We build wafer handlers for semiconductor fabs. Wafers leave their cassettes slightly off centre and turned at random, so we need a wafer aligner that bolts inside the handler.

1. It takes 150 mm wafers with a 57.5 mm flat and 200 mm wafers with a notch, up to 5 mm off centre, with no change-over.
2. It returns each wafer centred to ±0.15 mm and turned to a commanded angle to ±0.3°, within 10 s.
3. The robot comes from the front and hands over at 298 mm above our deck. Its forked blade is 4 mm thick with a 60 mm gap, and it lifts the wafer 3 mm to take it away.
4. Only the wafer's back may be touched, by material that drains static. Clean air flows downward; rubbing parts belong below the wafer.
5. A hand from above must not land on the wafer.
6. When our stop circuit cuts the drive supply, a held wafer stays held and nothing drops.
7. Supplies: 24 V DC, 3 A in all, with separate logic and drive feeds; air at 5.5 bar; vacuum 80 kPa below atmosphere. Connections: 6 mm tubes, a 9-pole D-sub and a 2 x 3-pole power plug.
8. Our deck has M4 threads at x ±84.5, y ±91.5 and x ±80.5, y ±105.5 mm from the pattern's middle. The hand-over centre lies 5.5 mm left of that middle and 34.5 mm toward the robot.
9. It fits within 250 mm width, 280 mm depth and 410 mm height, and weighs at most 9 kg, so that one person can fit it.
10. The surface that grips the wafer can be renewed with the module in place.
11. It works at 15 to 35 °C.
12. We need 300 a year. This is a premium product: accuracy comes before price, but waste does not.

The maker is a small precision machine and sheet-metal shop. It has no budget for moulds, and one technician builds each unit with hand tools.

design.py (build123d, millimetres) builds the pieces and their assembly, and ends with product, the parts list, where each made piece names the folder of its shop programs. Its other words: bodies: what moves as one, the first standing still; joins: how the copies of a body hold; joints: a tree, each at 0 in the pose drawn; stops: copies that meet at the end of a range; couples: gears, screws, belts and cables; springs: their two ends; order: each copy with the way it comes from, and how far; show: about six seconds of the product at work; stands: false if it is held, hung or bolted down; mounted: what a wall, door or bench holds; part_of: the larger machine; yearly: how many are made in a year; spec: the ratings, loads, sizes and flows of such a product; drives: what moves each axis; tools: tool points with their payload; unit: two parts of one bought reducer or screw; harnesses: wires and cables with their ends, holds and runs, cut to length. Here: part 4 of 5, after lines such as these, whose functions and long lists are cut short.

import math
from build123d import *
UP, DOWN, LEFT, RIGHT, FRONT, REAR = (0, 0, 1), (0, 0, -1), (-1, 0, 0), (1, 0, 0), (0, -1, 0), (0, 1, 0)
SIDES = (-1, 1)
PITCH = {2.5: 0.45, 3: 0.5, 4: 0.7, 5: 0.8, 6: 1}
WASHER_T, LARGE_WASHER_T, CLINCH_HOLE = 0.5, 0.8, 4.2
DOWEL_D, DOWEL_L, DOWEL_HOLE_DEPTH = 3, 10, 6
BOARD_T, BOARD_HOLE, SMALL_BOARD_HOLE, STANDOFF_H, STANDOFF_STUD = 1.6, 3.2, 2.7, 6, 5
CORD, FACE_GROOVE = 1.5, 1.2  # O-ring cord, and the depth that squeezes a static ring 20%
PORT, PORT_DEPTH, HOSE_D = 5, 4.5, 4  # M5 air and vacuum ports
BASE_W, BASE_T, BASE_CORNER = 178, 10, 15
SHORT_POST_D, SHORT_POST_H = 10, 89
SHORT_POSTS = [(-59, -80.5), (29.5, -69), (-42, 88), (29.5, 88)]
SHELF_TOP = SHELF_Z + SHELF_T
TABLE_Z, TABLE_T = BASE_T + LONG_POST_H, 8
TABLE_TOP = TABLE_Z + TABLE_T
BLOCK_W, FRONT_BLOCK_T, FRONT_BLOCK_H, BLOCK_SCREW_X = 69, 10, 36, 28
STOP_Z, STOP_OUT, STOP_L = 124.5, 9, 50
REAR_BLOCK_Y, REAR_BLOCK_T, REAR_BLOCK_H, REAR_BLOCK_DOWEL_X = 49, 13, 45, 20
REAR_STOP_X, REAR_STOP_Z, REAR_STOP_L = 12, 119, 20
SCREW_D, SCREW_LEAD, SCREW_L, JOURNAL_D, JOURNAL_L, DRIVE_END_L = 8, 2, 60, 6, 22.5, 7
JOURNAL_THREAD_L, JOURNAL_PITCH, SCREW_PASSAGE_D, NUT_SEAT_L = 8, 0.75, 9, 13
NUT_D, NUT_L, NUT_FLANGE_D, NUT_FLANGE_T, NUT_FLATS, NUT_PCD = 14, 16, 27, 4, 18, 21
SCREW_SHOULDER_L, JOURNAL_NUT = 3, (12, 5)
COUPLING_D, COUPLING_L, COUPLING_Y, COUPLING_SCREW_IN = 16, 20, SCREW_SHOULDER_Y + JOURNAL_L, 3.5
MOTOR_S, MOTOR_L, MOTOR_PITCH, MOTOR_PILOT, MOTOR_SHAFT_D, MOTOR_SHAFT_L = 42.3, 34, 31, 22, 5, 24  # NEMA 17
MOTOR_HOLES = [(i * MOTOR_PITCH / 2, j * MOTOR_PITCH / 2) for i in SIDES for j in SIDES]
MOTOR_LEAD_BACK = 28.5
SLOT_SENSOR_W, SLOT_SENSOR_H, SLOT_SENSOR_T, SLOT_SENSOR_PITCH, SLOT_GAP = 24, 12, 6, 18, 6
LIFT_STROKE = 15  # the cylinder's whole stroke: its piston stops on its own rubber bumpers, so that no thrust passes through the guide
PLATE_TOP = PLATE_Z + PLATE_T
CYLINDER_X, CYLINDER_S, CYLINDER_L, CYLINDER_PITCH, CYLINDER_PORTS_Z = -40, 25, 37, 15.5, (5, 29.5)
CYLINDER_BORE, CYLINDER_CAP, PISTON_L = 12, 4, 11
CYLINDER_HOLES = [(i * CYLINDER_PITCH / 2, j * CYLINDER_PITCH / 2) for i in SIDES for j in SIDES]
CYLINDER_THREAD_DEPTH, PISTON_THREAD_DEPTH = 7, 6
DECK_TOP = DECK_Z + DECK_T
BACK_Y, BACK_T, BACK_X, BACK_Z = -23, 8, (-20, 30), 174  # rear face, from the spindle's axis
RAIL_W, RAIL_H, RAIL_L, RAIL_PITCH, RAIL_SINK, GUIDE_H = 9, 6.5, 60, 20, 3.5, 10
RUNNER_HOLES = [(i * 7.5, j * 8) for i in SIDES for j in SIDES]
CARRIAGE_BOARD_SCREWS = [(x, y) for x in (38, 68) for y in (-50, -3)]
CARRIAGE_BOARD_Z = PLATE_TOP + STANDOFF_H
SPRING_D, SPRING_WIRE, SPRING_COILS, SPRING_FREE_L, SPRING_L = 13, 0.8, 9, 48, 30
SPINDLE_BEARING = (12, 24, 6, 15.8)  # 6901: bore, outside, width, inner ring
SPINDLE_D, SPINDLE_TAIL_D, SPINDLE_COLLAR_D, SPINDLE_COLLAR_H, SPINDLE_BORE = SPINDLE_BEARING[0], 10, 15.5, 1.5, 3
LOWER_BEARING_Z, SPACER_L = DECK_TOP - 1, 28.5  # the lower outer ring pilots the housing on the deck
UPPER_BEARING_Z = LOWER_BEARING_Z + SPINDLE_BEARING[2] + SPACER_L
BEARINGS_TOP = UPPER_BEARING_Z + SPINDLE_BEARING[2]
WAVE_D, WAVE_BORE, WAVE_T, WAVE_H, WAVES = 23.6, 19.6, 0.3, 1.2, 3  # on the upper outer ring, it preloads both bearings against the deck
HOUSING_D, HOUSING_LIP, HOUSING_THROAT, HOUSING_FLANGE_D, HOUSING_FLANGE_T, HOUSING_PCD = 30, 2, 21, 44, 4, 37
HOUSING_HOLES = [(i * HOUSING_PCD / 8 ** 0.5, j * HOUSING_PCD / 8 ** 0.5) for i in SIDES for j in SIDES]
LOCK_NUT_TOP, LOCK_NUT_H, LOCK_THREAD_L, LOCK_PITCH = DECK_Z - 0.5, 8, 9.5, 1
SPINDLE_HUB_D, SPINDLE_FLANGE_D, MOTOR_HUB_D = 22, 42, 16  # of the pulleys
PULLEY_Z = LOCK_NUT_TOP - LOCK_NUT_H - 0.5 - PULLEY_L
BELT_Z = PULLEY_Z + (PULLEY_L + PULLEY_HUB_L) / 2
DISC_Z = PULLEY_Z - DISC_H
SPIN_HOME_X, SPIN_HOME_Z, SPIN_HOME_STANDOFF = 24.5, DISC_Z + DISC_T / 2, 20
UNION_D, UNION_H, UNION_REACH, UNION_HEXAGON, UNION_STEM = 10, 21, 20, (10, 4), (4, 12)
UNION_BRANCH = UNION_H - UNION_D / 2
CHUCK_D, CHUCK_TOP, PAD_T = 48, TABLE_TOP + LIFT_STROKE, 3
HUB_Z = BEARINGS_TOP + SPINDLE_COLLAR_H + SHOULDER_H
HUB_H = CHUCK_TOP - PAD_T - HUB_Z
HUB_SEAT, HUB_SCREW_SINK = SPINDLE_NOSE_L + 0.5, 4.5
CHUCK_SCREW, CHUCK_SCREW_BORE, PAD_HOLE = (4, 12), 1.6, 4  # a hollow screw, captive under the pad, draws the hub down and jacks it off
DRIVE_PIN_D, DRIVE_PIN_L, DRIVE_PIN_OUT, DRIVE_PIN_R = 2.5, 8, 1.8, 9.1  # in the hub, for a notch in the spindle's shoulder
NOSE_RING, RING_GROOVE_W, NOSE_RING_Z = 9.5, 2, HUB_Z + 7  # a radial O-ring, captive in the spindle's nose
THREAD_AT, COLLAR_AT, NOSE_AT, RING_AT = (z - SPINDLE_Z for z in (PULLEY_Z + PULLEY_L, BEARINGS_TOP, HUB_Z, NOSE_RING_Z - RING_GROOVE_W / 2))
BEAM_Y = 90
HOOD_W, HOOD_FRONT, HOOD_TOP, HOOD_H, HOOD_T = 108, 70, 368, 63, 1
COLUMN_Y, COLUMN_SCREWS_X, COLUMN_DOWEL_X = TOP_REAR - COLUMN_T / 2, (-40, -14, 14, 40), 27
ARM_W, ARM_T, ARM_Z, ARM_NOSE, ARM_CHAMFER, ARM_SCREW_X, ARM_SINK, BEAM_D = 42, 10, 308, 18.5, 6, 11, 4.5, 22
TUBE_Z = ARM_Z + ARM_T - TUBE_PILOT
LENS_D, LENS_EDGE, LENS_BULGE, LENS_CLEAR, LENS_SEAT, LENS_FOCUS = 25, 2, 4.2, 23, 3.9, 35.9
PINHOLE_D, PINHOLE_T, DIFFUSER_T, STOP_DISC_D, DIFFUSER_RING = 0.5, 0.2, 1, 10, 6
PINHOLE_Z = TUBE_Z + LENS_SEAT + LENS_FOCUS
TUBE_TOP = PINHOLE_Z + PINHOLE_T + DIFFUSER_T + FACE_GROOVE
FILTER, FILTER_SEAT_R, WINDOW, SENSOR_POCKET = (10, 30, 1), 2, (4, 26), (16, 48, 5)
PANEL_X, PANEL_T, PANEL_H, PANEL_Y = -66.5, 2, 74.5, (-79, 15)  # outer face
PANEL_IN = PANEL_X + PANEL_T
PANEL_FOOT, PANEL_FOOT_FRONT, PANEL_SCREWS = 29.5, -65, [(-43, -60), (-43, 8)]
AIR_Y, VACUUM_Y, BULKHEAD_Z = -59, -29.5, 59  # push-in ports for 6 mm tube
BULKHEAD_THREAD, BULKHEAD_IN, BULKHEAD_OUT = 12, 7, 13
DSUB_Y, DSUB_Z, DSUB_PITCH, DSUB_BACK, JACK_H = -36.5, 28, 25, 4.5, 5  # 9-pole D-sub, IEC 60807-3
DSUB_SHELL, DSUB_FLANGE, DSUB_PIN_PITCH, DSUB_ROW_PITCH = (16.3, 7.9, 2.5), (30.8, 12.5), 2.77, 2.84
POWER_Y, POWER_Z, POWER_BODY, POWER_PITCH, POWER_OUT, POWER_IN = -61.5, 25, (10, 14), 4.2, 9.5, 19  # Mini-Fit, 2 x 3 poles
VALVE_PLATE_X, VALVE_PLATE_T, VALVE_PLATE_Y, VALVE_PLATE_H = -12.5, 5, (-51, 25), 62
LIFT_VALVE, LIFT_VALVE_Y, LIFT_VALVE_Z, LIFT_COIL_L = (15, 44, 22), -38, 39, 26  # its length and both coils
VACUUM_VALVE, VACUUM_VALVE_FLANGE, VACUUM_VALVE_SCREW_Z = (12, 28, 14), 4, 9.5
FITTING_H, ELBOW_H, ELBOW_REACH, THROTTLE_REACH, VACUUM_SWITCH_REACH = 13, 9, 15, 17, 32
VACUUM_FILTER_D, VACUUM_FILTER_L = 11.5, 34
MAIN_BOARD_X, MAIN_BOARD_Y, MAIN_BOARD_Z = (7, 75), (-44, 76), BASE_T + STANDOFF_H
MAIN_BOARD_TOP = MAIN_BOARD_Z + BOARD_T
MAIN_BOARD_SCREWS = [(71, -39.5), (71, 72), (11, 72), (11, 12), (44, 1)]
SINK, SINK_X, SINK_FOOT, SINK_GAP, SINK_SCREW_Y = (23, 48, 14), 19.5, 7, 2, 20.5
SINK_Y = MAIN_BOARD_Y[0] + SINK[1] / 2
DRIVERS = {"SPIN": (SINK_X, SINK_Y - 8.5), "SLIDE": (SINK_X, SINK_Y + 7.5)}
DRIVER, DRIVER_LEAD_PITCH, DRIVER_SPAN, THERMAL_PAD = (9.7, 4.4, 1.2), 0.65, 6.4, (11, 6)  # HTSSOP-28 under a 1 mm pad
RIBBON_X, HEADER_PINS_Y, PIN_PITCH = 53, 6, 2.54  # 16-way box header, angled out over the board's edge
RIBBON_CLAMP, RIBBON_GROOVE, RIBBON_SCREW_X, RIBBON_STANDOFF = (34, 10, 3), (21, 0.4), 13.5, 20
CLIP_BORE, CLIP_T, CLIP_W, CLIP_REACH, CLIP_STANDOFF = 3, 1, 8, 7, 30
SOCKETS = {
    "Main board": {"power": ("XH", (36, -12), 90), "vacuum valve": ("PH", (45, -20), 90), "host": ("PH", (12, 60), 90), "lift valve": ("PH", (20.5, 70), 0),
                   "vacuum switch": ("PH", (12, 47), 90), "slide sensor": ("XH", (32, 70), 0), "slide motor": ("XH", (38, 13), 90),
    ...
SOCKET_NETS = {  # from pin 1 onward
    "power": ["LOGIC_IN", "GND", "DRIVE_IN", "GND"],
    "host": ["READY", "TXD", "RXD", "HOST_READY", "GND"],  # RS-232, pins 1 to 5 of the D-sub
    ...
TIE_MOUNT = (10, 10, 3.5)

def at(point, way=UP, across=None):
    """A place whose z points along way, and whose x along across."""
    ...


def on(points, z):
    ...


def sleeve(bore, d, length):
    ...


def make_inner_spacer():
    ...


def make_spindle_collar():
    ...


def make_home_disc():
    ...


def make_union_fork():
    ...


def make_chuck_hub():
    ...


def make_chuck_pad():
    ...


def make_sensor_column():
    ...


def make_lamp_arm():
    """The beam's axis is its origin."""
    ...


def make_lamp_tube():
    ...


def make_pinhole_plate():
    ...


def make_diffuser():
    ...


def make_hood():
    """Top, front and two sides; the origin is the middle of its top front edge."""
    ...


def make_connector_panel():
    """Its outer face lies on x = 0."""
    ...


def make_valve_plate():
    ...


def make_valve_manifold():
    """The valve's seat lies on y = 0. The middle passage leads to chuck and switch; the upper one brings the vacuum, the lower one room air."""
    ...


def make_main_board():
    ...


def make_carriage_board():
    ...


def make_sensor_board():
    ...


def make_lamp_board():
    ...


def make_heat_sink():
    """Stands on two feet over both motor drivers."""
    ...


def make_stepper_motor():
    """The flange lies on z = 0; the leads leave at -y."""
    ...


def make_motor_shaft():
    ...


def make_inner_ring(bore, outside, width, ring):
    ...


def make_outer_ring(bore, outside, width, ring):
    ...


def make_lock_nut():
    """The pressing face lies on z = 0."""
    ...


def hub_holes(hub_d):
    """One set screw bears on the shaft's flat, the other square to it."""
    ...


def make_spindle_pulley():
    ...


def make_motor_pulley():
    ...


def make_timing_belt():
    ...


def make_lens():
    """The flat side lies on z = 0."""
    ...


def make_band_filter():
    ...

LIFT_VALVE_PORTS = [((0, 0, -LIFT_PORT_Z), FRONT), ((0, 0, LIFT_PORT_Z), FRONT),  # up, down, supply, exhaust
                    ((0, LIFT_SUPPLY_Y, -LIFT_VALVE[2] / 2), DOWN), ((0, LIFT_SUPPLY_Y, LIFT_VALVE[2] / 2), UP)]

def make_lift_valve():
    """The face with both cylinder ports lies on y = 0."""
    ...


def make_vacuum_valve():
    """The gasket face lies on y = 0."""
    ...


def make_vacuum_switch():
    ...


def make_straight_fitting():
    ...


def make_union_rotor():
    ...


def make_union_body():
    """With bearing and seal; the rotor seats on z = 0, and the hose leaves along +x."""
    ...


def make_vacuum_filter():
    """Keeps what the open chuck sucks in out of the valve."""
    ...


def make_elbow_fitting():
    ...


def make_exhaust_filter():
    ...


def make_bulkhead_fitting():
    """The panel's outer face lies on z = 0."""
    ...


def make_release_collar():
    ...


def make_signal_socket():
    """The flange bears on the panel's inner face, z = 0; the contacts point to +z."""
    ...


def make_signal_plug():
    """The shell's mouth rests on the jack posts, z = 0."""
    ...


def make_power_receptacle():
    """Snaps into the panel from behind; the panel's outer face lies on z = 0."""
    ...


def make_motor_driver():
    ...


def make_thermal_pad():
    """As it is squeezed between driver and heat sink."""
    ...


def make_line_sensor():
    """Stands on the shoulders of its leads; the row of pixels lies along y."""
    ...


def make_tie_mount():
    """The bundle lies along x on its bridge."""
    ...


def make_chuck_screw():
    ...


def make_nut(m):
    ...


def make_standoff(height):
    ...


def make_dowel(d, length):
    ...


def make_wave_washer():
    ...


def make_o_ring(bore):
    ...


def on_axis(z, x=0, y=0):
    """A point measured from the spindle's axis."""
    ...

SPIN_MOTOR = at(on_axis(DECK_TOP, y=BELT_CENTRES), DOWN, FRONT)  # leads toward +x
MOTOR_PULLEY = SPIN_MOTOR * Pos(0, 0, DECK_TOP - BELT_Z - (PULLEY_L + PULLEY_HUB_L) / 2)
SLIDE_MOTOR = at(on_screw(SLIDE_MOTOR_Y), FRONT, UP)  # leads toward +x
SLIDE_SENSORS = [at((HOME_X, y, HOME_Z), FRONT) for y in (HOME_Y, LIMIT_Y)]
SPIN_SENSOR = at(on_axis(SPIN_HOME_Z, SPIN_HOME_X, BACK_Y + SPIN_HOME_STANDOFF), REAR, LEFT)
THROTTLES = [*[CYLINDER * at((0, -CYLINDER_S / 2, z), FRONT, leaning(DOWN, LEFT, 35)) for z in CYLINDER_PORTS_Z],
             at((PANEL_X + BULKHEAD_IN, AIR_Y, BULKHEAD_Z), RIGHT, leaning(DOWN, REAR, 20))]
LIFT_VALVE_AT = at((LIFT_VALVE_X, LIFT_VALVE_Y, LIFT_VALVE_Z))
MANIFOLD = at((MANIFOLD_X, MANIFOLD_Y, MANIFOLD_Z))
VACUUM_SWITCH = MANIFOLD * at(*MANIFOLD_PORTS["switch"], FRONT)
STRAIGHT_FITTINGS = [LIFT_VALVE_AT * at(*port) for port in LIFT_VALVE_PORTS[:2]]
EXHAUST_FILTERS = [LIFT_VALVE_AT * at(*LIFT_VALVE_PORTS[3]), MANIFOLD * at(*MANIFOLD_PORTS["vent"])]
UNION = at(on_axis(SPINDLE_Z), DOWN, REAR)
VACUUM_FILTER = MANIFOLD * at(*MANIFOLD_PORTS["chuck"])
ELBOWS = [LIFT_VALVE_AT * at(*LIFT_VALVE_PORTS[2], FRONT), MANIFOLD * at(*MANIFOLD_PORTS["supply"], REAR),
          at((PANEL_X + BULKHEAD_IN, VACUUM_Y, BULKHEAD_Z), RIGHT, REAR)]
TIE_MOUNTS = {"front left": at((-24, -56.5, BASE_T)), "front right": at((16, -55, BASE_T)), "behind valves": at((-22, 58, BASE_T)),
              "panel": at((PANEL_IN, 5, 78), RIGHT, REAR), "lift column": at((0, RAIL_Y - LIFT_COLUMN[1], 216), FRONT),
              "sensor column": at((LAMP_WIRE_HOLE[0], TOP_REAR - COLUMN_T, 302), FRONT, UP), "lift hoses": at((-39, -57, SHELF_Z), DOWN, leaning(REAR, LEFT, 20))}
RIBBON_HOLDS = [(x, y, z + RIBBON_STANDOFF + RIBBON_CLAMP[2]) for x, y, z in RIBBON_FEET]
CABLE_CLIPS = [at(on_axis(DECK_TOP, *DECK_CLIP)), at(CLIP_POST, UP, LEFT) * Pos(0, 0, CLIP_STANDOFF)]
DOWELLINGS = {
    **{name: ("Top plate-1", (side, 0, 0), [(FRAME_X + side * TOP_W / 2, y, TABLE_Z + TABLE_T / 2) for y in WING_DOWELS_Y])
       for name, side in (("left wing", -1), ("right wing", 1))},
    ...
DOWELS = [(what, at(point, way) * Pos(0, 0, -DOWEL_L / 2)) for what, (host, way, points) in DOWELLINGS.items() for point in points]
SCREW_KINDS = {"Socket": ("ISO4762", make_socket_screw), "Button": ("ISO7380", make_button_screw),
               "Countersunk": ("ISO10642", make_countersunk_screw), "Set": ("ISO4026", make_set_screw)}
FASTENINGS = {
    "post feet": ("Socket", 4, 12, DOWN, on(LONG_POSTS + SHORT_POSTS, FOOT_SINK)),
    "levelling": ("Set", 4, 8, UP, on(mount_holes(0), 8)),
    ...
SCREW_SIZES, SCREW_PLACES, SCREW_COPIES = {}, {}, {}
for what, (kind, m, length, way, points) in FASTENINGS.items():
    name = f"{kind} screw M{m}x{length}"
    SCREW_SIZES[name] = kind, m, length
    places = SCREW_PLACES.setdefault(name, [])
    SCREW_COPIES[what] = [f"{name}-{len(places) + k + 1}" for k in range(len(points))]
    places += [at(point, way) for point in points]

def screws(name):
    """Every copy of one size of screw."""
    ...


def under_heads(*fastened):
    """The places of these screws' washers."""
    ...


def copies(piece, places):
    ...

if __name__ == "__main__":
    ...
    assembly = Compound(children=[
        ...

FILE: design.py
        *copies(make_inner_ring(*SPINDLE_BEARING), [at(on_axis(z)) for z in (UPPER_BEARING_Z, LOWER_BEARING_Z)]),  # Spindle bearing inner
        *copies(make_outer_ring(*SPINDLE_BEARING), [at(on_axis(z)) for z in (UPPER_BEARING_Z, LOWER_BEARING_Z)]),  # Spindle bearing outer
        at(on_axis(BEARINGS_TOP)) * make_wave_washer(),  # Wave washer-1
        at(on_axis(UPPER_BEARING_Z - SPACER_L)) * make_inner_spacer(),  # Inner spacer-1
        at(on_axis(LOCK_NUT_TOP)) * make_spindle_collar(),  # Spindle collar-1
        at(on_axis(LOCK_NUT_TOP), DOWN) * make_lock_nut(),  # Lock nut-1
        at(on_axis(PULLEY_Z)) * make_spindle_pulley(),  # Spindle pulley-1
        at(on_axis(BELT_Z)) * make_timing_belt(),  # Timing belt-1
        MOTOR_PULLEY * make_motor_pulley(),  # Motor pulley-1
        SPIN_MOTOR * make_stepper_motor(),  # Spin motor-1
        SPIN_MOTOR * make_motor_shaft(),  # Spin motor shaft-1
        at(on_axis(DISC_Z)) * make_home_disc(),  # Home disc-1
        *copies(make_standoff(SPIN_HOME_STANDOFF), [SPIN_SENSOR * Pos(0, j * SLOT_SENSOR_PITCH / 2, -SPIN_HOME_STANDOFF) for j in SIDES]),  # Sensor standoff
        UNION * make_union_rotor(),  # Union rotor-1
        UNION * make_union_body(),  # Union body-1
        at(on_axis(BACK_Z)) * make_union_fork(),  # Union fork-1
        at(on_axis(NOSE_RING_Z)) * make_o_ring(NOSE_RING),  # Nose O-ring-1
        at(on_axis(HUB_Z)) * make_chuck_hub(),  # Chuck hub-1
        at(on_axis(HUB_Z - DRIVE_PIN_OUT, y=DRIVE_PIN_R)) * make_dowel(DRIVE_PIN_D, DRIVE_PIN_L),  # Drive pin-1
        at(on_axis(HUB_Z + HUB_H - HUB_SCREW_SINK)) * make_chuck_screw(),  # Chuck screw-1
        at(on_axis(CHUCK_TOP - PAD_T)) * make_chuck_pad(),  # Chuck pad-1

        Location((0, COLUMN_Y, TABLE_TOP)) * make_sensor_column(),  # Sensor column-1
        Location((0, BEAM_Y, ARM_Z)) * make_lamp_arm(),  # Lamp arm-1
        Location((0, BEAM_Y, TUBE_Z)) * make_lamp_tube(),  # Lamp tube-1
        at((0, BEAM_Y, TUBE_Z + LENS_SEAT), DOWN) * make_lens(),  # Lens-1
        Location((0, BEAM_Y, TUBE_Z + FACE_GROOVE / 2)) * make_o_ring(LENS_D - 2 * CORD),  # Lens O-ring-1
        Location((0, BEAM_Y, PINHOLE_Z)) * make_pinhole_plate(),  # Pinhole plate-1
        Location((0, BEAM_Y, PINHOLE_Z + PINHOLE_T)) * make_diffuser(),  # Diffuser-1
        Location((0, BEAM_Y, TUBE_TOP - FACE_GROOVE / 2)) * make_o_ring(DIFFUSER_RING),  # Small O-ring-1
        Location((0, BEAM_Y, TUBE_TOP)) * make_lamp_board(),  # Lamp board-1
        Location((0, HOOD_FRONT, HOOD_TOP)) * make_hood(),  # Hood-1
        Location((0, BEAM_Y, TABLE_TOP - FILTER[2])) * make_band_filter(),  # Band filter-1
        Location((0, 0, TABLE_Z - BOARD_T)) * make_sensor_board(),  # Sensor board-1
        Location((0, BEAM_Y, TABLE_Z)) * make_line_sensor(),  # Line sensor-1

        Location((PANEL_X, 0, BASE_T)) * make_connector_panel(),  # Connector panel-1
        *copies(make_bulkhead_fitting(), [at((PANEL_X, y, BULKHEAD_Z), LEFT) for y in (AIR_Y, VACUUM_Y)]),  # Bulkhead fitting
        *copies(make_release_collar(), [at((PANEL_X - BULKHEAD_OUT, y, BULKHEAD_Z), LEFT) for y in (AIR_Y, VACUUM_Y)]),  # Release collar
        *copies(make_nut(BULKHEAD_THREAD), [at((PANEL_IN, y, BULKHEAD_Z), RIGHT) for y in (AIR_Y, VACUUM_Y)]),  # Bulkhead nut
        at((PANEL_IN, DSUB_Y, DSUB_Z), LEFT, FRONT) * make_signal_socket(),  # Signal socket-1
        *copies(make_standoff(JACK_H), [at((PANEL_X, DSUB_Y + j * DSUB_PITCH / 2, DSUB_Z), LEFT, UP) for j in SIDES]),  # Jack post
        at((PANEL_X - JACK_H, DSUB_Y, DSUB_Z), LEFT, FRONT) * make_signal_plug(),  # Signal plug-1
        at((PANEL_X, POWER_Y, POWER_Z), LEFT, FRONT) * make_power_receptacle(),  # Power receptacle-1
        Location((VALVE_PLATE_X, 0, BASE_T)) * make_valve_plate(),  # Valve plate-1
        LIFT_VALVE_AT * make_lift_valve(),  # Lift valve-1
        *copies(make_exhaust_filter(), EXHAUST_FILTERS),  # Exhaust filter
        MANIFOLD * make_valve_manifold(),  # Valve manifold-1
        MANIFOLD * make_vacuum_valve(),  # Vacuum valve-1
        VACUUM_SWITCH * make_vacuum_switch(),  # Vacuum switch-1
        VACUUM_FILTER * make_vacuum_filter(),  # Vacuum filter-1
        *copies(make_straight_fitting(), STRAIGHT_FITTINGS),  # Straight fitting
        *copies(make_elbow_fitting(), ELBOWS),  # Elbow fitting
        Location((0, 0, MAIN_BOARD_Z)) * make_main_board(),  # Main board-1
        *copies(make_motor_driver(), map(at, on(DRIVERS.values(), MAIN_BOARD_TOP))),  # Motor driver
        *copies(make_thermal_pad(), map(at, on(DRIVERS.values(), MAIN_BOARD_TOP + DRIVER[2]))),  # Thermal pad
        Location((SINK_X, SINK_Y, MAIN_BOARD_TOP)) * make_heat_sink(),  # Heat sink-1
        Location((0, 0, CARRIAGE_BOARD_Z)) * make_carriage_board(),  # Carriage board-1
        *copies(make_standoff(STANDOFF_H), map(at, on(MAIN_BOARD_SCREWS, BASE_T) + on(CARRIAGE_BOARD_SCREWS, PLATE_TOP))),  # Board standoff

        *copies(make_tie_mount(), TIE_MOUNTS.values()),  # Tie mount

        *copies(sleeve(3.2, 7, WASHER_T), under_heads("shelf", "spin motor", "lift valve", "manifold")),  # Washer
        *copies(sleeve(3.2, 6, WASHER_T), under_heads("base earth", "table earth")),  # Earth washer
        *screws("Button screw M3x4"),  # Button screw M3x4
        *screws("Button screw M3x5"),  # Button screw M3x5
        *screws("Button screw M3x6"),  # Button screw M3x6
        *screws("Button screw M3x10"),  # Button screw M3x10
        *screws("Button screw M3x12"),  # Button screw M3x12
        *screws("Button screw M3x25"),  # Button screw M3x25
        *screws("Button screw M4x8"),  # Button screw M4x8
        *screws("Countersunk screw M3x12"),  # Countersunk screw M3x12
        *screws("Countersunk screw M4x12"),  # Countersunk screw M4x12
        *screws("Set screw M3x5"),  # Set screw M3x5
        *screws("Set screw M4x6"),  # Set screw M4x6
        *screws("Set screw M4x8"),  # Set screw M4x8
        *screws("Set screw M6x20"),  # Set screw M6x20
        *screws("Socket screw M2.5x6"),  # Socket screw M2.5x6
        *screws("Socket screw M2.5x8"),  # Socket screw M2.5x8
        *screws("Socket screw M2.5x10"),  # Socket screw M2.5x10
        *screws("Socket screw M3x5"),  # Socket screw M3x5
        *screws("Socket screw M3x6"),  # Socket screw M3x6
        *screws("Socket screw M3x8"),  # Socket screw M3x8
        *screws("Socket screw M3x10"),  # Socket screw M3x10
        *screws("Socket screw M3x12"),  # Socket screw M3x12
        *screws("Socket screw M3x16"),  # Socket screw M3x16
        *screws("Socket screw M3x20"),  # Socket screw M3x20
        *screws("Socket screw M3x25"),  # Socket screw M3x25
        *screws("Socket screw M3x30"),  # Socket screw M3x30
        *screws("Socket screw M4x10"),  # Socket screw M4x10
        *screws("Socket screw M4x12"),  # Socket screw M4x12
        *screws("Socket screw M4x16"),  # Socket screw M4x16
    ])


# Pieces

ALUMINIUM, SHEET, STAINLESS, FREE_CUTTING = "aluminium 6061-T6", "aluminium 5052-H32", "stainless steel 304", "stainless steel 303"
MADE = [
    (ALUMINIUM, "aluminium", ["Base", "Shelf", "Top plate", "Left wing", "Right wing", "Spacer bar", "Front block", "Rear block", "Carriage",
                              "Motor plate", "Sensor foot", "Carriage plate", "Lift column", "Lift back", "Deck", "Spindle housing",
                              "Chuck hub", "Sensor column", "Valve plate", "Valve manifold", "Ribbon arm"]),
    (ALUMINIUM, "#1b1b1d anodised", ["Home disc", "Lamp arm", "Lamp tube", "Heat sink"]),
    (SHEET, "#a4a7a3 anodised", ["End cover", "Side cover", "Hood"]),
    (SHEET, "#1b1b1d anodised", ["Nameplate"]),
    (FREE_CUTTING, "stainless steel", ["Long post", "Short post", "Inner spacer", "Spindle collar", "Float bush"]),
    (STAINLESS, "stainless steel", ["Slide flag", "Connector panel", "Pinhole plate", "Balance spring"]),  # the spring's wire is hard-drawn
    (FREE_CUTTING, "ground steel", ["Spindle"]),
    ("hardened shaft steel", "ground steel", ["Guide rod"]),
    ("PEEK ESD", "#d8c9a3 plastic", ["Chuck pad", "Rest pin"]),
    ("PC ESD", "clear #c47a12 plastic", ["Guard"]),
    ("acetal (POM)", "black plastic", ["Ribbon clamp", "Spring guide", "Union fork"]),
    ("acrylic", "white plastic", ["Diffuser"]),
    ("FR4", "black plastic", ["Main board"]),
    ("FR4", "green plastic", ["Carriage board", "Sensor board", "Lamp board"]),
]


def thread(d, point, face, depth, male=False, pitch=None):
    """A thread that starts at point and runs in from the face that looks along face."""
    return {"male": male, "d": d, "pitch": pitch or PITCH[d], "from": list(point), "to": [p - depth * f for p, f in zip(point, face)]}


def made(name, material, finish):
    threads = {"threads": [CUT_THREADS[name]]} if name in CUT_THREADS else {}
    return {"folder": name.lower().replace(" ", "_"), "material": material, "finish": finish, **threads}


def unit(name, material, finish, grams, *threads):
    return {"bought": name, "material": material, "finish": finish, "grams": grams, **({"threads": list(threads)} if threads else {})}


def standoff(height):
    return unit(f"male-female hexagon standoff M3 x {height} + {STANDOFF_STUD}, 5 across flats", "brass", "nickel", round(0.3 + 0.15 * height, 1),
                thread(3, ZERO, UP, STANDOFF_STUD, male=True), thread(3, (0, 0, height), UP, min(height - 1, 8)))


def o_ring(bore):
    return {"bought": f"ORING {bore:g}x{CORD}", "material": "rubber FKM"}


ZERO = (0, 0, 0)
CUT_THREADS = {"Front block": thread(6, (0, 0, STOP_Z - SHELF_TOP), FRONT, FRONT_BLOCK_T),
               "Rear block": thread(6, (REAR_STOP_X, 0, REAR_STOP_Z - SHELF_TOP), FRONT, REAR_BLOCK_T),
               "Spindle": thread(SPINDLE_D, (0, 0, THREAD_AT), DOWN, LOCK_THREAD_L, True, LOCK_PITCH)}
STUD = thread(PORT, ZERO, UP, PORT_DEPTH - 1, male=True)
STEPPER = "two-phase hybrid stepper motor, NEMA 17 x 34, D shaft 5, 1.3 A, 0.26 N m, cleanroom grease"
BALL_SCREW = f"ball screw and nut 8 x 2, thread {SCREW_L - SCREW_SHOULDER_L} long, 1.3 kN, preloaded, with wipers"
GUIDE = f"profile rail and carriage miniature 9, long, {RAIL_L} long, 2.55 kN"
AIR_CYLINDER = f"short-body air cylinder, bore {CYLINDER_BORE}, stroke {LIFT_STROKE}, rubber bumpers, magnet piston, inside thread M3"
SUPPORT = "fixed-end support unit FK6, two preloaded angular-contact ball bearings 706, 1.7 kN axial, cleanroom grease"
ROTARY_UNION = "rotary push-in elbow M5, 4 mm tube, with ball bearing, -100 kPa to 10 bar, 500 rpm, drag 0.006 N m"
BULKHEAD = "bulkhead push-in fitting M12 x 1, 6 mm tube to M5, 10 bar"
BOUGHT = {
    **{name: unit(STEPPER, "laminated steel", "black paint", 213, *[thread(3, p, UP, 4.5) for p in on(MOTOR_HOLES, 0)]) for name in ("Slide motor", "Spin motor")},
    **{name: unit(STEPPER, FREE_CUTTING, "ground steel", 7) for name in ("Slide motor shaft", "Spin motor shaft")},
    "Ball screw": unit(BALL_SCREW, "bearing steel", "bright steel", 27, thread(SCREW_D, (0, 0, -SCREW_SHOULDER_L), UP, SCREW_L - SCREW_SHOULDER_L, True, SCREW_LEAD),
                       thread(JOURNAL_D, (0, 0, JOURNAL_L), UP, JOURNAL_THREAD_L, True, JOURNAL_PITCH)),
    "Ball nut": unit(BALL_SCREW, "bearing steel", "grey steel", 19, thread(SCREW_D, (0, 0, NUT_FLANGE_T), UP, NUT_L, pitch=SCREW_LEAD)),
    "Beam coupling": unit("slit beam coupling 16 x 20, bores 5, 0.5 N m", "aluminium", "aluminium", 9,
                          *[thread(3, (0, COUPLING_D / 2, z), REAR, 5.5) for z in (COUPLING_SCREW_IN, COUPLING_L - COUPLING_SCREW_IN)]),
    "Ball bush": unit("linear ball bush 10 x 19 x 55, long, sealed, 588 N, cleanroom grease", "bearing steel", "ground steel", 62),
    "Support housing": unit(SUPPORT, "steel C45", "nickel", 60), "Support inner rings": unit(SUPPORT, "bearing steel", "ground steel", 6),
    "Journal nut": unit("precision lock nut M6 x 0.75, 12 across flats x 5, with its padded set screw", "steel C45", "nickel", 4,
                        thread(JOURNAL_D, ZERO, DOWN, JOURNAL_NUT[1], pitch=JOURNAL_PITCH)),
    **{f"Spindle bearing {ring}": {"bought": "BEARING 6901"} for ring in ("inner", "outer")},  # with conductive cleanroom grease
    "Rail": unit(GUIDE, "bearing steel", "ground steel", 23),
    "Runner": unit(GUIDE, "bearing steel", "ground steel", 26, *[thread(3, p, UP, 3) for p in on(RUNNER_HOLES, GUIDE_H)]),
    "Lift cylinder": unit(AIR_CYLINDER, "aluminium", "aluminium", 47, *[thread(4, p, DOWN, CYLINDER_THREAD_DEPTH) for p in on(CYLINDER_HOLES, 0)],
                          *[thread(PORT, (0, -CYLINDER_S / 2, z), FRONT, PORT_DEPTH) for z in CYLINDER_PORTS_Z]),
    "Piston rod": unit(AIR_CYLINDER, "stainless steel", "stainless steel", 11, thread(3, ZERO, UP, PISTON_THREAD_DEPTH)),
    "Cylinder switch": unit("magnetic cylinder switch 24 V, two wires, with its clamp screw", "PBT", "black plastic", 1),
    "Lock nut": unit("precision lock nut M12 x 1, 22 x 8, radial screws", "alloy steel 42CrMo4", "blackened steel", 16,
                     thread(SPINDLE_D, ZERO, DOWN, LOCK_NUT_H, pitch=LOCK_PITCH)),
    "Spindle pulley": unit("timing pulley GT2, 60 teeth, 6 mm belt, bore 10", "aluminium 6061", "aluminium", 31.5,
                           *[thread(4, *hole, 6) for hole in hub_holes(SPINDLE_HUB_D)]),
    "Motor pulley": unit("timing pulley GT2, 20 teeth, 6 mm belt, bore 5", "aluminium 6061", "aluminium", 6,
                         *[thread(3, *hole, 5.5) for hole in hub_holes(MOTOR_HUB_D)]),
    "Timing belt": {**unit("timing belt round-tooth 2 mm, 6 wide, endless, 200 long, 100 teeth, polyurethane", "rubber PU", "black rubber", 1.5), "flexible": True},
    "Slot sensor": unit("slot photo sensor 5 to 24 V, gap 6, NPN, three wires", "PBT", "black plastic", 3),
    "Lens": unit("singlet lens 25 mm, plano-convex, f 40 mm, glass", "glass", "clear glass", 5.2),
    "Band filter": unit("optical band filter 630 nm, 40 nm wide, 30 x 10 x 1", "glass", "dark red glass", 0.8),
    "Lift valve": unit("pneumatic solenoid valve 5/3, closed centre, M5, common exhaust, 15 wide, two coils 24 V DC 1 W", "aluminium", "grey plastic", 70,
                       *[thread(PORT, *port, PORT_DEPTH) for port in LIFT_VALVE_PORTS]),
    "Vacuum valve": unit("direct-acting vacuum solenoid valve 3/2, flange mounted with gasket, 24 V DC 2 W", "PBT", "#d9cbb0 plastic", 16),
    "Vacuum switch": unit("vacuum switch 0 to -101 kPa, M5 swivel stud, 24 V NPN", "PBT", "black plastic", 9, STUD),
    "Vacuum filter": unit("in-line vacuum filter 10 micron, M5 to 4 mm tube, 10 l/min", "PC", "white plastic", 6, STUD),
    "Union rotor": unit(ROTARY_UNION, "brass", "nickel", 4, STUD), "Union body": unit(ROTARY_UNION, "PBT", "white plastic", 5),
    "Chuck screw": unit("vented socket screw M4 x 12, bore 1.6", STAINLESS, "stainless steel", 1.8, thread(CHUCK_SCREW[0], ZERO, UP, CHUCK_SCREW[1], male=True)),
    "Straight fitting": unit("miniature push-in fitting M5, 4 mm tube, straight, 10 bar", "brass", "nickel", 3.5, STUD),
    "Elbow fitting": unit("miniature push-in elbow M5, 4 mm tube, swivelling, 10 bar", "brass", "nickel", 6, STUD),
    "Throttle": unit("one-way flow control M5, meter-out, 4 mm tube, 10 bar", "brass", "nickel", 8, STUD),
    "Exhaust filter": unit("sintered exhaust filter M5", "bronze", "brass", 3, STUD),
    "Bulkhead fitting": unit(BULKHEAD, "brass", "brass", 16, thread(BULKHEAD_THREAD, ZERO, UP, BULKHEAD_IN, True, 1),
                             thread(PORT, (0, 0, -BULKHEAD_IN), DOWN, PORT_DEPTH)),
    "Release collar": unit(BULKHEAD, "acetal (POM)", "#c81e32 plastic", 0.3),
    "Bulkhead nut": unit("hex lock nut M12x1, 15 across flats, 2.5 high", "brass", "brass", 1.7, thread(BULKHEAD_THREAD, ZERO, DOWN, 2.5, pitch=1)),
    "Signal socket": unit("D-sub 9 panel socket with riveted M3 nuts", "steel", "zinc steel", 7, *[thread(3, (side * DSUB_PITCH / 2, 0, 0), UP, 4) for side in SIDES]),
    "Signal plug": unit("D-sub 9 plug with hood and cable clamp", "ABS", "#a9adb2 plastic", 18),
    "Power receptacle": unit("Mini-Fit 2x3 panel receptacle, 9 A a pin", "PA6", "#ece4c4 plastic", 4),
    "Motor driver": unit("stepper driver chip TMC2226-SA, HTSSOP-28, 29 V, 2 A, loses 1 W", "epoxy", "black plastic", 0.1),
    "Thermal pad": unit("thermal gap pad 11 x 6 x 1, one side adhesive", "silicone", "grey rubber", 0.2),
    "Line sensor": unit("linear CMOS sensor chip S11639-01, 2048 pixels over 28.7 mm, 10 MHz, 5 V", "LCP", "dark grey plastic", 2),
    "Board standoff": standoff(STANDOFF_H), "Sensor standoff": standoff(SPIN_HOME_STANDOFF), "Jack post": standoff(JACK_H),
    "Clamp standoff": standoff(RIBBON_STANDOFF), "Clip standoff": standoff(CLIP_STANDOFF),
    "Nose O-ring": o_ring(NOSE_RING), "Small O-ring": o_ring(DIFFUSER_RING), "Lens O-ring": o_ring(LENS_D - 2 * CORD),
    "Stop screw": unit(f"adjustable stop screw M6 x {STOP_L} with hexagon socket", STAINLESS, "stainless steel", 9, thread(6, ZERO, UP, STOP_L, male=True)),
    "Tie mount": unit("self-adhesive cable tie mount 10 x 10", "PA6", "white plastic", 0.2),
    "Cable clip": unit(f"nylon P-clip {CLIP_BORE} mm, {CLIP_W} wide, M3", "PA6", "white plastic", 0.3),
    "Wave washer": {**unit(f"wave spring washer {WAVE_D} x {WAVE_BORE} x {WAVE_T}, 2.4 high when free, 35 N as fitted",
                           "stainless spring steel 301", "stainless steel", 0.3), "flexible": True},
    "Keeper washer": unit("small washer ISO 7092 M3, 6 x 0.5", STAINLESS, "stainless steel", 0.08),
    "Earth washer": unit("serrated lock washer DIN 6798 M3, 6 x 0.5", STAINLESS, "stainless steel", 0.08),
    "Large washer": unit("large washer ISO 7093 M3, 9 x 0.8", STAINLESS, "stainless steel", 0.35),
    **{name: {"bought": size, "finish": "stainless steel"} for name, size in (
        ("Washer", "ISO7089 M3"), ("Stop nut", "ISO4035 M6"), ("Clinch nut", "CLINCH M3"),
        ("Dowel", f"ISO2338 {DOWEL_D}x{DOWEL_L}"), ("Drive pin", f"ISO2338 {DRIVE_PIN_D}x{DRIVE_PIN_L}"))},
    **{name: {"bought": f"{SCREW_KINDS[kind][0]} M{m}x{length}", "finish": "stainless steel"} for name, (kind, m, length) in SCREW_SIZES.items()},
}


# Order of assembly

def each(piece, last, first=1):
    return [f"{piece}-{k}" for k in range(first, last + 1)]


def screws_of(*fastened):
    return [copy for what in fastened for copy in SCREW_COPIES[what]]


def put(what, way=None, travel=40):
    step = {"put": [what] if isinstance(what, str) else what}
    return {**step, "from": list(way), "travel": travel} if way else step


def fasten(what, sunk=0):
    kind, m, length, way, points = FASTENINGS[what]
    return put(SCREW_COPIES[what], way, length + sunk + 2)


def dowels_of(what):
    return [f"Dowel-{k}" for k, (name, place) in enumerate(DOWELS, 1) if name == what]


def dowel(what):
    return put(dowels_of(what), DOWELLINGS[what][1], DOWEL_L)


def group(name, *steps):
    return {"group": name, "steps": list(steps)}


def bearing(k):
    return [f"Spindle bearing {ring}-{k}" for ring in ("inner", "outer")]


ORDER = [
    put("Base-1"), fasten("levelling", sunk=2), put(each("Long post", 3) + each("Short post", 4), UP), fasten("post feet"),
    group("valves", put("Valve plate-1"), put("Lift valve-1", RIGHT), put(each("Washer", 10, 9), RIGHT), fasten("lift valve"), put(each("Straight fitting", 2), FRONT),
          put("Elbow fitting-1", DOWN), put("Exhaust filter-1", UP), put("Valve manifold-1", LEFT), put(each("Washer", 12, 11), LEFT), fasten("manifold"),
          put("Vacuum valve-1", FRONT), fasten("vacuum valve"), put("Vacuum switch-1", LEFT), put("Vacuum filter-1", REAR), put("Elbow fitting-2", UP),
          put("Exhaust filter-2", DOWN)),
    group("panel", put("Connector panel-1"), put(["Bulkhead fitting-1", "Release collar-1"], LEFT), put(["Bulkhead fitting-2", "Release collar-2"], LEFT),
          put(each("Bulkhead nut", 2), RIGHT), put("Elbow fitting-3", RIGHT), put("Signal socket-1", RIGHT), put(each("Jack post", 2), LEFT),
          put("Power receptacle-1", RIGHT)),
    put("@valves", UP), fasten("valve plate"), put("@panel", LEFT), fasten("panel"), put(each("Tie mount", 3), UP, 10), put("Tie mount-4", RIGHT, 10),
    put("Throttle-3", RIGHT, 10), put("Earth washer-1", UP), fasten("base earth"),
    group("controller", put("Main board-1"), put(each("Motor driver", 2), UP), put(each("Thermal pad", 2), UP),
          put("Heat sink-1", UP), fasten("heat sink")),
    put(each("Board standoff", 5), UP), {"put": ["@controller"], "path": [[0, 0, 4], [70, 0, 0]]}, fasten("main board"),

    group("rods", put("Carriage-1"), put(each("Ball bush", 2), FRONT, 70), put(each("Large washer", 2), FRONT), fasten("bushes, front"),
          put(each("Large washer", 4, 3), REAR), fasten("bushes, rear"), put("Slide flag-1", LEFT), fasten("flag"),
          put(["Ball nut-1", "Ball screw-1"], REAR), fasten("ball nut"), put(each("Guide rod", 2), FRONT, 120),
          put("Rear block-1", REAR), fasten("rods"), fasten("rear stop"), put("Stop nut-2", FRONT, 12),
          put(["Support housing-1", "Support inner rings-1"], REAR), put("Journal nut-1", REAR), fasten("support"),
          put("Front block-1", FRONT), put(each("Keeper washer", 2), FRONT), fasten("keepers"), put("Stop nut-1", UP), put("Stop screw-1", FRONT, STOP_L)),
    *[group(name, put(f"Sensor foot-{k}"), put(f"Slot sensor-{k}", FRONT), fasten(name)) for k, name in enumerate(("home sensor", "limit sensor"), 1)],
    group("slide", put("Shelf-1"), dowel("blocks"), put("@rods", UP), fasten("blocks"), put("Beam coupling-1", REAR), put("Motor plate-1", UP, 60), fasten("motor plate"),
          put(["Slide motor-1", "Slide motor shaft-1"], REAR), fasten("slide motor"), fasten("coupling"),
          put("@home sensor", LEFT), put("@limit sensor", LEFT), fasten("sensor feet"),
          put("Ribbon arm-1", DOWN), fasten("ribbon arm"), put(each("Clamp standoff", 2), UP), put("Tie mount-7", DOWN, 10)),
    put("@slide", UP, 190), put(each("Washer", 4), UP), fasten("shelf"),

    group("lift base", put("Carriage plate-1"), dowel("lift column"), put("Lift column-1", UP), fasten("lift column"), put("Rail-1", REAR), fasten("rail"),
          put("Spring guide-1", UP), fasten("spring guide"),
          put(["Lift cylinder-1", "Piston rod-1"], UP), fasten("cylinder"), put(each("Cylinder switch", 3), UP, 50), put(each("Throttle", 2) + ["Tie mount-5"], FRONT),
          put(each("Board standoff", 9, 6), UP), put("Carriage board-1", UP), fasten("carriage board"), put(["Clip standoff-1", *each("Clamp standoff", 4, 3)], UP)),
    dowel("carriage plate"), put("@lift base", UP, 140), fasten("carriage plate"),
    put("Ribbon clamp-1", RIGHT), put("Ribbon clamp-3", UP), put("Ribbon clamp-2", RIGHT), fasten("fixed clamp"), put("Ribbon clamp-4", UP), fasten("moving clamp"),
    group("back", put("Lift back-1"), put("Runner-1", FRONT), fasten("runner"), put(each("Sensor standoff", 2), REAR)),
    group("spin drive", put(["Spin motor-1", "Spin motor shaft-1"]), put("Motor pulley-1", DOWN), fasten("motor pulley"), fasten("motor pulley, second")),
    group("lift", put("Spindle-1"), put(bearing(1), DOWN, 105), put("Inner spacer-1", DOWN, 100), put(bearing(2), DOWN, 70),
          put("Wave washer-1", UP), put("Spindle housing-1", UP, 65), put("Deck-1", DOWN, 65), fasten("housing"),
          put("Spindle collar-1", DOWN, 60), put("Lock nut-1", DOWN, 60),
          put("Spindle pulley-1", DOWN, 50), fasten("spindle pulley"), fasten("spindle pulley, second"), put("Home disc-1", DOWN), fasten("home disc"),
          put("@spin drive", UP), put("Timing belt-1", DOWN, 50), put(each("Washer", 8, 5), DOWN), fasten("spin motor"),
          put(["Union rotor-1", "Union body-1"], DOWN), put("@back", DOWN, 60), fasten("deck"),
          put("Union fork-1", DOWN), fasten("fork"),  # tightened with the union free between its tines
          put("Slot sensor-3", RIGHT), fasten("spin sensor"), put("Nose O-ring-1", UP, 15)),
    put("Float bush-1", UP), put("Balance spring-1", UP, SPRING_FREE_L), put("@lift", UP, 110), put("Large washer-5", UP), fasten("piston rod"),
    put(each("Cable clip", 2), UP), fasten("deck clip"), fasten("carriage clip"),

    group("lamp", put("Lamp tube-1"), put("Lens-1", DOWN), put("Lens O-ring-1", DOWN), put("Lamp arm-1", DOWN), fasten("lamp tube"),
          put("Pinhole plate-1", UP), put("Diffuser-1", UP), put("Small O-ring-1", UP), put("Lamp board-1", UP), fasten("lamp board"),
          put("Sensor column-1", REAR), fasten("lamp arm"), put("Tie mount-6", FRONT, 10)),
    group("receiver", put("Sensor board-1"), put("Line sensor-1", UP)),
    group("table", put("Top plate-1"), put(each("Rest pin", 6), UP), dowel("left wing"), dowel("right wing"), dowel("column"),
          put("Left wing-1", LEFT), fasten("left wing"), put("Right wing-1", RIGHT), fasten("right wing"), put(each("Spacer bar", 2), UP), fasten("bars"),
          put("Band filter-1", UP), put("@receiver", DOWN), fasten("sensor board"), put("@lamp", UP), fasten("column"),
          put("Earth washer-2", DOWN), fasten("table earth")),
    put("@table", UP), fasten("top plate"),
    group("chuck", put("Chuck hub-1"), put("Drive pin-1", DOWN), put("Chuck screw-1", UP), put("Chuck pad-1", UP)),
    put("@chuck", UP),
    put("Hood-1", UP, 70), fasten("hood, top"), fasten("hood, left"), fasten("hood, right"), put("Guard-1", UP, 70), fasten("guard"),

    group("front cover", put("End cover-1"), put(each("Clinch nut", 2), RIGHT, 10), put(each("Clinch nut", 6, 5), LEFT, 10)),
    group("rear cover", put("End cover-2"), put(each("Clinch nut", 4, 3), LEFT, 10), put(each("Clinch nut", 8, 7), RIGHT, 10)),
    put("@front cover", FRONT), fasten("front cover"), put("@rear cover", REAR), fasten("rear cover"),
    put("Side cover-1", LEFT, 20), fasten("left cover"), put("Side cover-2", RIGHT, 20), fasten("right cover"),
    put("Signal plug-1", LEFT), fasten("signal plug"), put("Nameplate-1", UP, 10),
]

# Wiring and hoses
#
# Supplies, all from the host: 24 V DC for logic, sensors and the vacuum valve (0.5 A) and, through the host's stop circuit, 24 V DC for
# the motors and the lift valve (2 A), both on the power receptacle; air at 5.5 bar on the front bulkhead; vacuum on the rear one.
# A stop drops both coils of the lift valve, whose closed centre brings the lift to rest; a wafer that is gripped stays gripped.
# The same centre halts the lift at the middle cylinder switch, until the vacuum switch reports the chuck vented.
# Slide motor: driver 2 on the main board, harness Slide motor. Spin motor: driver 1, Ribbon, carriage board, harness Lift. The spindle asks
# 0.02 N m, so its driver runs at 0.4 A of the 1.3 that it can give, and the motor under the table makes 0.7 W of heat.
# Vacuum valve and lift valve: low-side switches on the main board, harnesses Power and Lift valve. Vacuum switch, the slide's home and
# limit sensors and the host's serial line: harness Signals. Spin home sensor (harness Lift) and the three cylinder switches (harness Lift
# switches): carriage board, then Ribbon. Line sensor: sensor board, harness Edge sensor. Lamp: fed from the sensor board, harness Lamp.
# Frame earth: pin 5 of the power receptacle, harness Power, to panel and base; harness Table earth, to the top plate. From there faces left
# bare of anodising bond pins, wings, guard, hood and covers. The chuck drains through the spindle's bearings, harness Lift and 1 megohm to 0 V.

def spot(place, point=ZERO):
    return [round(v, 2) for v in (place * Pos(*point)).position]


def heading(place, way):
    return [round(v, 3) for v in (place * Pos(*way)).position - place.position]


def end_on(copy, by, place, point, out, row=None, **more):
    return {"on": copy, "by": by, "at": spot(place, point), "out": heading(place, out), **({"row": heading(place, row)} if row else {}), **more}


def socket_reference(card, what):
    return f"J{list(SOCKETS[card]).index(what) + 1}"


def socket(card, what, **more):
    return {"board": f"{card} board-1", "ref": socket_reference(f"{card} board", what), **more}


def tie(name, bundle):
    place = TIE_MOUNTS[name]
    return {"tie": f"Tie mount-{list(TIE_MOUNTS).index(name) + 1}", "at": spot(place, (0, 0, TIE_MOUNT[2] + bundle / 2)), "along": heading(place, RIGHT)}


def post_tie(copy, xy, d, side, z, bundle):
    """A tie round a post, with the bundle upright on the given side of it."""
    return {"tie": copy, "at": [*(c + k * (d + bundle) / 2 for c, k in zip(xy, side)), z], "along": UP}


def covered(cover, *run):
    return {"via": list(run), "cover": cover}


def clipped(k):
    place = CABLE_CLIPS[k - 1]
    return {"by": f"Cable clip-{k}", "at": spot(place, (CLIP_REACH, 0, CLIP_BORE / 2 + CLIP_T)), "along": heading(place, REAR), "after": f"Cable clip-{k}"}


def straight(k):
    return end_on(f"Straight fitting-{k}", "fitting", STRAIGHT_FITTINGS[k - 1], (0, 0, FITTING_H), UP)


def elbow(k):
    return end_on(f"Elbow fitting-{k}", "fitting", ELBOWS[k - 1], (ELBOW_REACH, 0, ELBOW_H), RIGHT)


def throttle(k):
    return end_on(f"Throttle-{k}", "fitting", THROTTLES[k - 1], (THROTTLE_REACH, 0, ELBOW_H), RIGHT)


def tube(colour, start, end):
    return {"kind": f"{colour} PU hose 4x2.5", "d": HOSE_D, "from": start, "to": end}


def hose(name, start, way, end, **holds):
    return {"name": name, "after": "@lift", "ends": {"a": start, "b": end}, "holds": holds, "runs": [["a", *way, "b"]], "cables": [tube("yellow", "a", "b")]}


def wires(start, end, what, size, amps, *colours):
    """One wire for each net of a socket, from pin to pin in turn."""
    return [[net, f"{start}.{k}", f"{end}.{k}", f"{size} {colour}", amps] for k, (net, colour) in enumerate(zip(SOCKET_NETS[what], colours), 1)]


def motor_leads(copy, place):
    return end_on(copy, "lead", place, (0, -MOTOR_S / 2, -MOTOR_LEAD_BACK), FRONT, RIGHT, pitch=1.3)


def sensor_leads(k):
    return end_on(f"Slot sensor-{k}", "lead", [*SLIDE_SENSORS, SPIN_SENSOR][k - 1], (-3, 0, SLOT_SENSOR_T / 2), LEFT, REAR, pitch=1.2)


MOTOR_COLOURS, LIFT_LEVELS = ("black", "green", "red", "blue"), ("down", "middle", "up")
HARNESSES = [
    hose("Air supply", throttle(3), [78, [-46, -49, 30], [-32, -46, 20], [-12.5, -41, 19]], elbow(1)),
    hose("Vacuum supply", elbow(3), [135, [-55, 10, 60], [-42, 28, 61]], elbow(2)),
    {"name": "Lift air", "after": "@lift",
     "ends": {"raise": straight(1), "lower": straight(2), "cap": throttle(1), "rod": throttle(2)},
     "holds": {"pair": {"at": [1, -74.5, 39.5], "along": [0.25, -1, 0.15]}, "t1": tie("lift hoses", 2 * HOSE_D)},
     "runs": [["raise", 25, "pair"], ["lower", 24.5, "pair"], covered("white ties", "pair", 96, [2, -86, 53], [-12, -82, 72], [-28, -72, 87], "t1"),
              ["t1", 105, [-50, -28, 93], [-58, -17, 108], [-59, -25, 128], "cap"], ["t1", 134, [-49, -22, 91], [-57, -6, 112], [-59, -12, 134], [-59, -25, 152], "rod"]],
     "cables": [tube("clear", "lower", "rod"), tube("yellow", "raise", "cap")]},
    hose("Chuck vacuum", end_on("Vacuum filter-1", "fitting", VACUUM_FILTER, (0, 0, VACUUM_FILTER_L), UP), [72, "t1", 165, [-48, 82, 140], [-24, 60, 174]],
         end_on("Union body-1", "fitting", UNION, (UNION_REACH, 0, UNION_BRANCH), RIGHT), t1=post_tie("Short post-3", SHORT_POSTS[2], SHORT_POST_D, LEFT, 78, HOSE_D)),
    {"name": "Ribbon", "after": "Ribbon clamp-3",
     "ends": {"main": socket("Main", "ribbon", out=FRONT, exit=UP), "carriage": socket("Carriage", "ribbon", exit=REAR)},
     "holds": {name: {"by": jaw, "at": point, "along": REAR, "row": RIGHT, "after": jaw}
               for name, jaw, point in zip(("fixed", "moving"), ("Ribbon clamp-2", "Ribbon clamp-4"), RIBBON_HOLDS)},
     "runs": [["main", 144, *[[RIBBON_X, y, z] for y, z in ((-54, 60), (-47, 100), (-25, 121))], "fixed", 135, [RIBBON_X, 78, 150], "moving", 25, "carriage"]],
     "cables": [{"kind": "ribbon 16-way", "from": "main", "to": "carriage", "amps": 0.65}]},  # two cores to each motor lead
    {"name": "Power", "after": "@lift",
     "ends": {"inlet": {"on": "Power receptacle-1", "by": "lead", "at": [PANEL_X + POWER_IN, POWER_Y, POWER_Z], "out": RIGHT, "row": UP, "pitch": 2.8},
              "valve": end_on("Vacuum valve-1", "lead", MANIFOLD, (-VACUUM_VALVE[0] / 2, 4 - VACUUM_VALVE[1], 0), LEFT, REAR, pitch=1.5),
              "earth": {"on": "Connector panel-1", "by": "ring M3", "at": [*PANEL_SCREWS[1], BASE_T + PANEL_T], "out": FRONT, "row": UP},
              "power": socket("Main", "power"), "coil": socket("Main", "vacuum valve")},
     "holds": {"t1": tie("front left", 4.2), "t2": tie("front right", 4.2), "fork": {"at": [36, -38, 32], "along": [0, 0.8, 0.6]}},
     "runs": [["inlet", 28, "t1"], covered("white ties", "t1", 42, "t2", 38, [31, -52, 20], "fork"), ["fork", 40, [36, -25, 40], "power"],
              ["valve", 45, [-41, -53, 34], [-36, -56, 20], "t1"], ["fork", 45, [42, -25, 40], "coil"], ["inlet", 75, [-38, -54, 18], [-43, -30, 14], "earth"]],
     "wires": wires("inlet", "power", "power", "AWG22", 2, "red", "black", "orange", "black")
     + wires("valve", "coil", "vacuum valve", "AWG26", 0.1, "red", "black") + [["FRAME", "inlet.5", "earth.1", "AWG22 green-yellow"]]},
    {"name": "Signals", "after": "@lift",
     "ends": {"dsub": {"on": "Signal socket-1", "by": "solder", "at": [PANEL_IN + DSUB_BACK, DSUB_Y, DSUB_Z + DSUB_ROW_PITCH / 2], "out": RIGHT, "row": REAR,
                       "pitch": DSUB_PIN_PITCH},
              "switch": end_on("Vacuum switch-1", "lead", VACUUM_SWITCH, (-6, 0, 10), LEFT, REAR, pitch=1.2),
              "home": sensor_leads(1), "limit": sensor_leads(2), "host": socket("Main", "host"), "grip": socket("Main", "vacuum switch"),
              "slide": socket("Main", "slide sensor"), "end": socket("Main", "slide limit")},
     "holds": {"t1": tie("behind valves", 4.5), "t2": tie("panel", 3), "join": {"at": [-48, 26, 22], "along": REAR}},
     "runs": [covered("twisted", "dsub", 70, [-54, -28, 21], [-54, 0, 19], "join"), ["join", 50, [-42, 50, 17], "t1", 60, [-2, 60, 28], [7, 62, 37], "host"],
              ["switch", 29, "join"],
              ["home", 100, [-57, -47, 119], [-56, -44, 98], [-47, -22, 90], "t2", 80, [-61, 18, 66], [-59, 12, 36], "join"],
              ["t1", 65, [-2, 54, 28], [7, 48, 37], "grip"], ["t1", 90, [0, 70, 30], [22, 74, 44], "slide"],
              ["limit", 75, [-54, 14, 112], [-50, 4, 92], [-52, -8, 82], "t2"], ["t1", 105, [0, 74, 30], [30, 79, 47], "end"]],
     "wires": wires("dsub", "host", "host", "AWG26", 0.05, "yellow", "white", "green", "blue", "black")
     + wires("switch", "grip", "vacuum switch", "AWG26", 0.05, "brown", "black", "blue")
     + wires("home", "slide", "slide sensor", "AWG26", 0.05, "orange", "brown", "black")
     + wires("limit", "end", "slide limit", "AWG26", 0.05, "orange", "violet", "black")},
    {"name": "Lift valve", "after": "@lift",
     "ends": {"valve": end_on("Lift valve-1", "lead", LIFT_VALVE_AT, (0, LIFT_VALVE[1] + LIFT_COIL_L, 0), REAR, RIGHT, pitch=1.5), "coil": socket("Main", "lift valve")},
     "runs": [["valve", 66, [5, 48, 46], [19, 62, 44], "coil"]],
     "wires": wires("valve", "coil", "lift valve", "AWG26", 0.05, "black", "red", "red", "white")},
    {"name": "Slide motor", "after": "@lift",
     "ends": {"motor": motor_leads("Slide motor-1", SLIDE_MOTOR), "coils": socket("Main", "slide motor")},
     "holds": {"t1": post_tie("Short post-4", SHORT_POSTS[3], SHORT_POST_D, RIGHT, 70, 2.6)},
     "runs": [covered("twisted", "motor", 95, [36, 128, 124], [38, 98, 96], "t1", 115, [36, 70, 44], [38, 25, 48], "coils")],
     "wires": wires("motor", "coils", "slide motor", "AWG26", 1.3, *MOTOR_COLOURS)},
    {"name": "Lift", "after": "@lift",
     "ends": {"motor": motor_leads("Spin motor-1", SPIN_MOTOR), "home": sensor_leads(3),
              "drain": {"on": "Spindle housing-1", "by": "ring M3", "at": on_axis(DECK_TOP + HOUSING_FLANGE_T, *HOUSING_HOLES[3]), "out": RIGHT, "row": UP},
              "coils": socket("Carriage", "spin motor"), "signals": socket("Carriage", "spin sensor")},
     "holds": {"deck": clipped(1), "post": clipped(2)},
     "runs": [["motor", 50, [31, 44, 250], "deck", 125, [32, -40, 236], [52, -78, 218], "post", 48, [62, -24, 197], "coils"], ["post", 40, [54, -32, 194], "signals"],
              ["home", 85, [38, 4, 200], [32, 34, 222], "deck"], ["drain", 60, [38, 12, 237], [36, 32, 235], "deck"]],
     "wires": wires("motor", "coils", "spin motor", "AWG26", 1.3, *MOTOR_COLOURS)
     + wires("home", "signals", "spin sensor", "AWG28 flex", 0.05, "orange", "brown", "black") + [["CHUCK", "drain.1", "signals.4", "AWG26 flex white", 0.01]]},
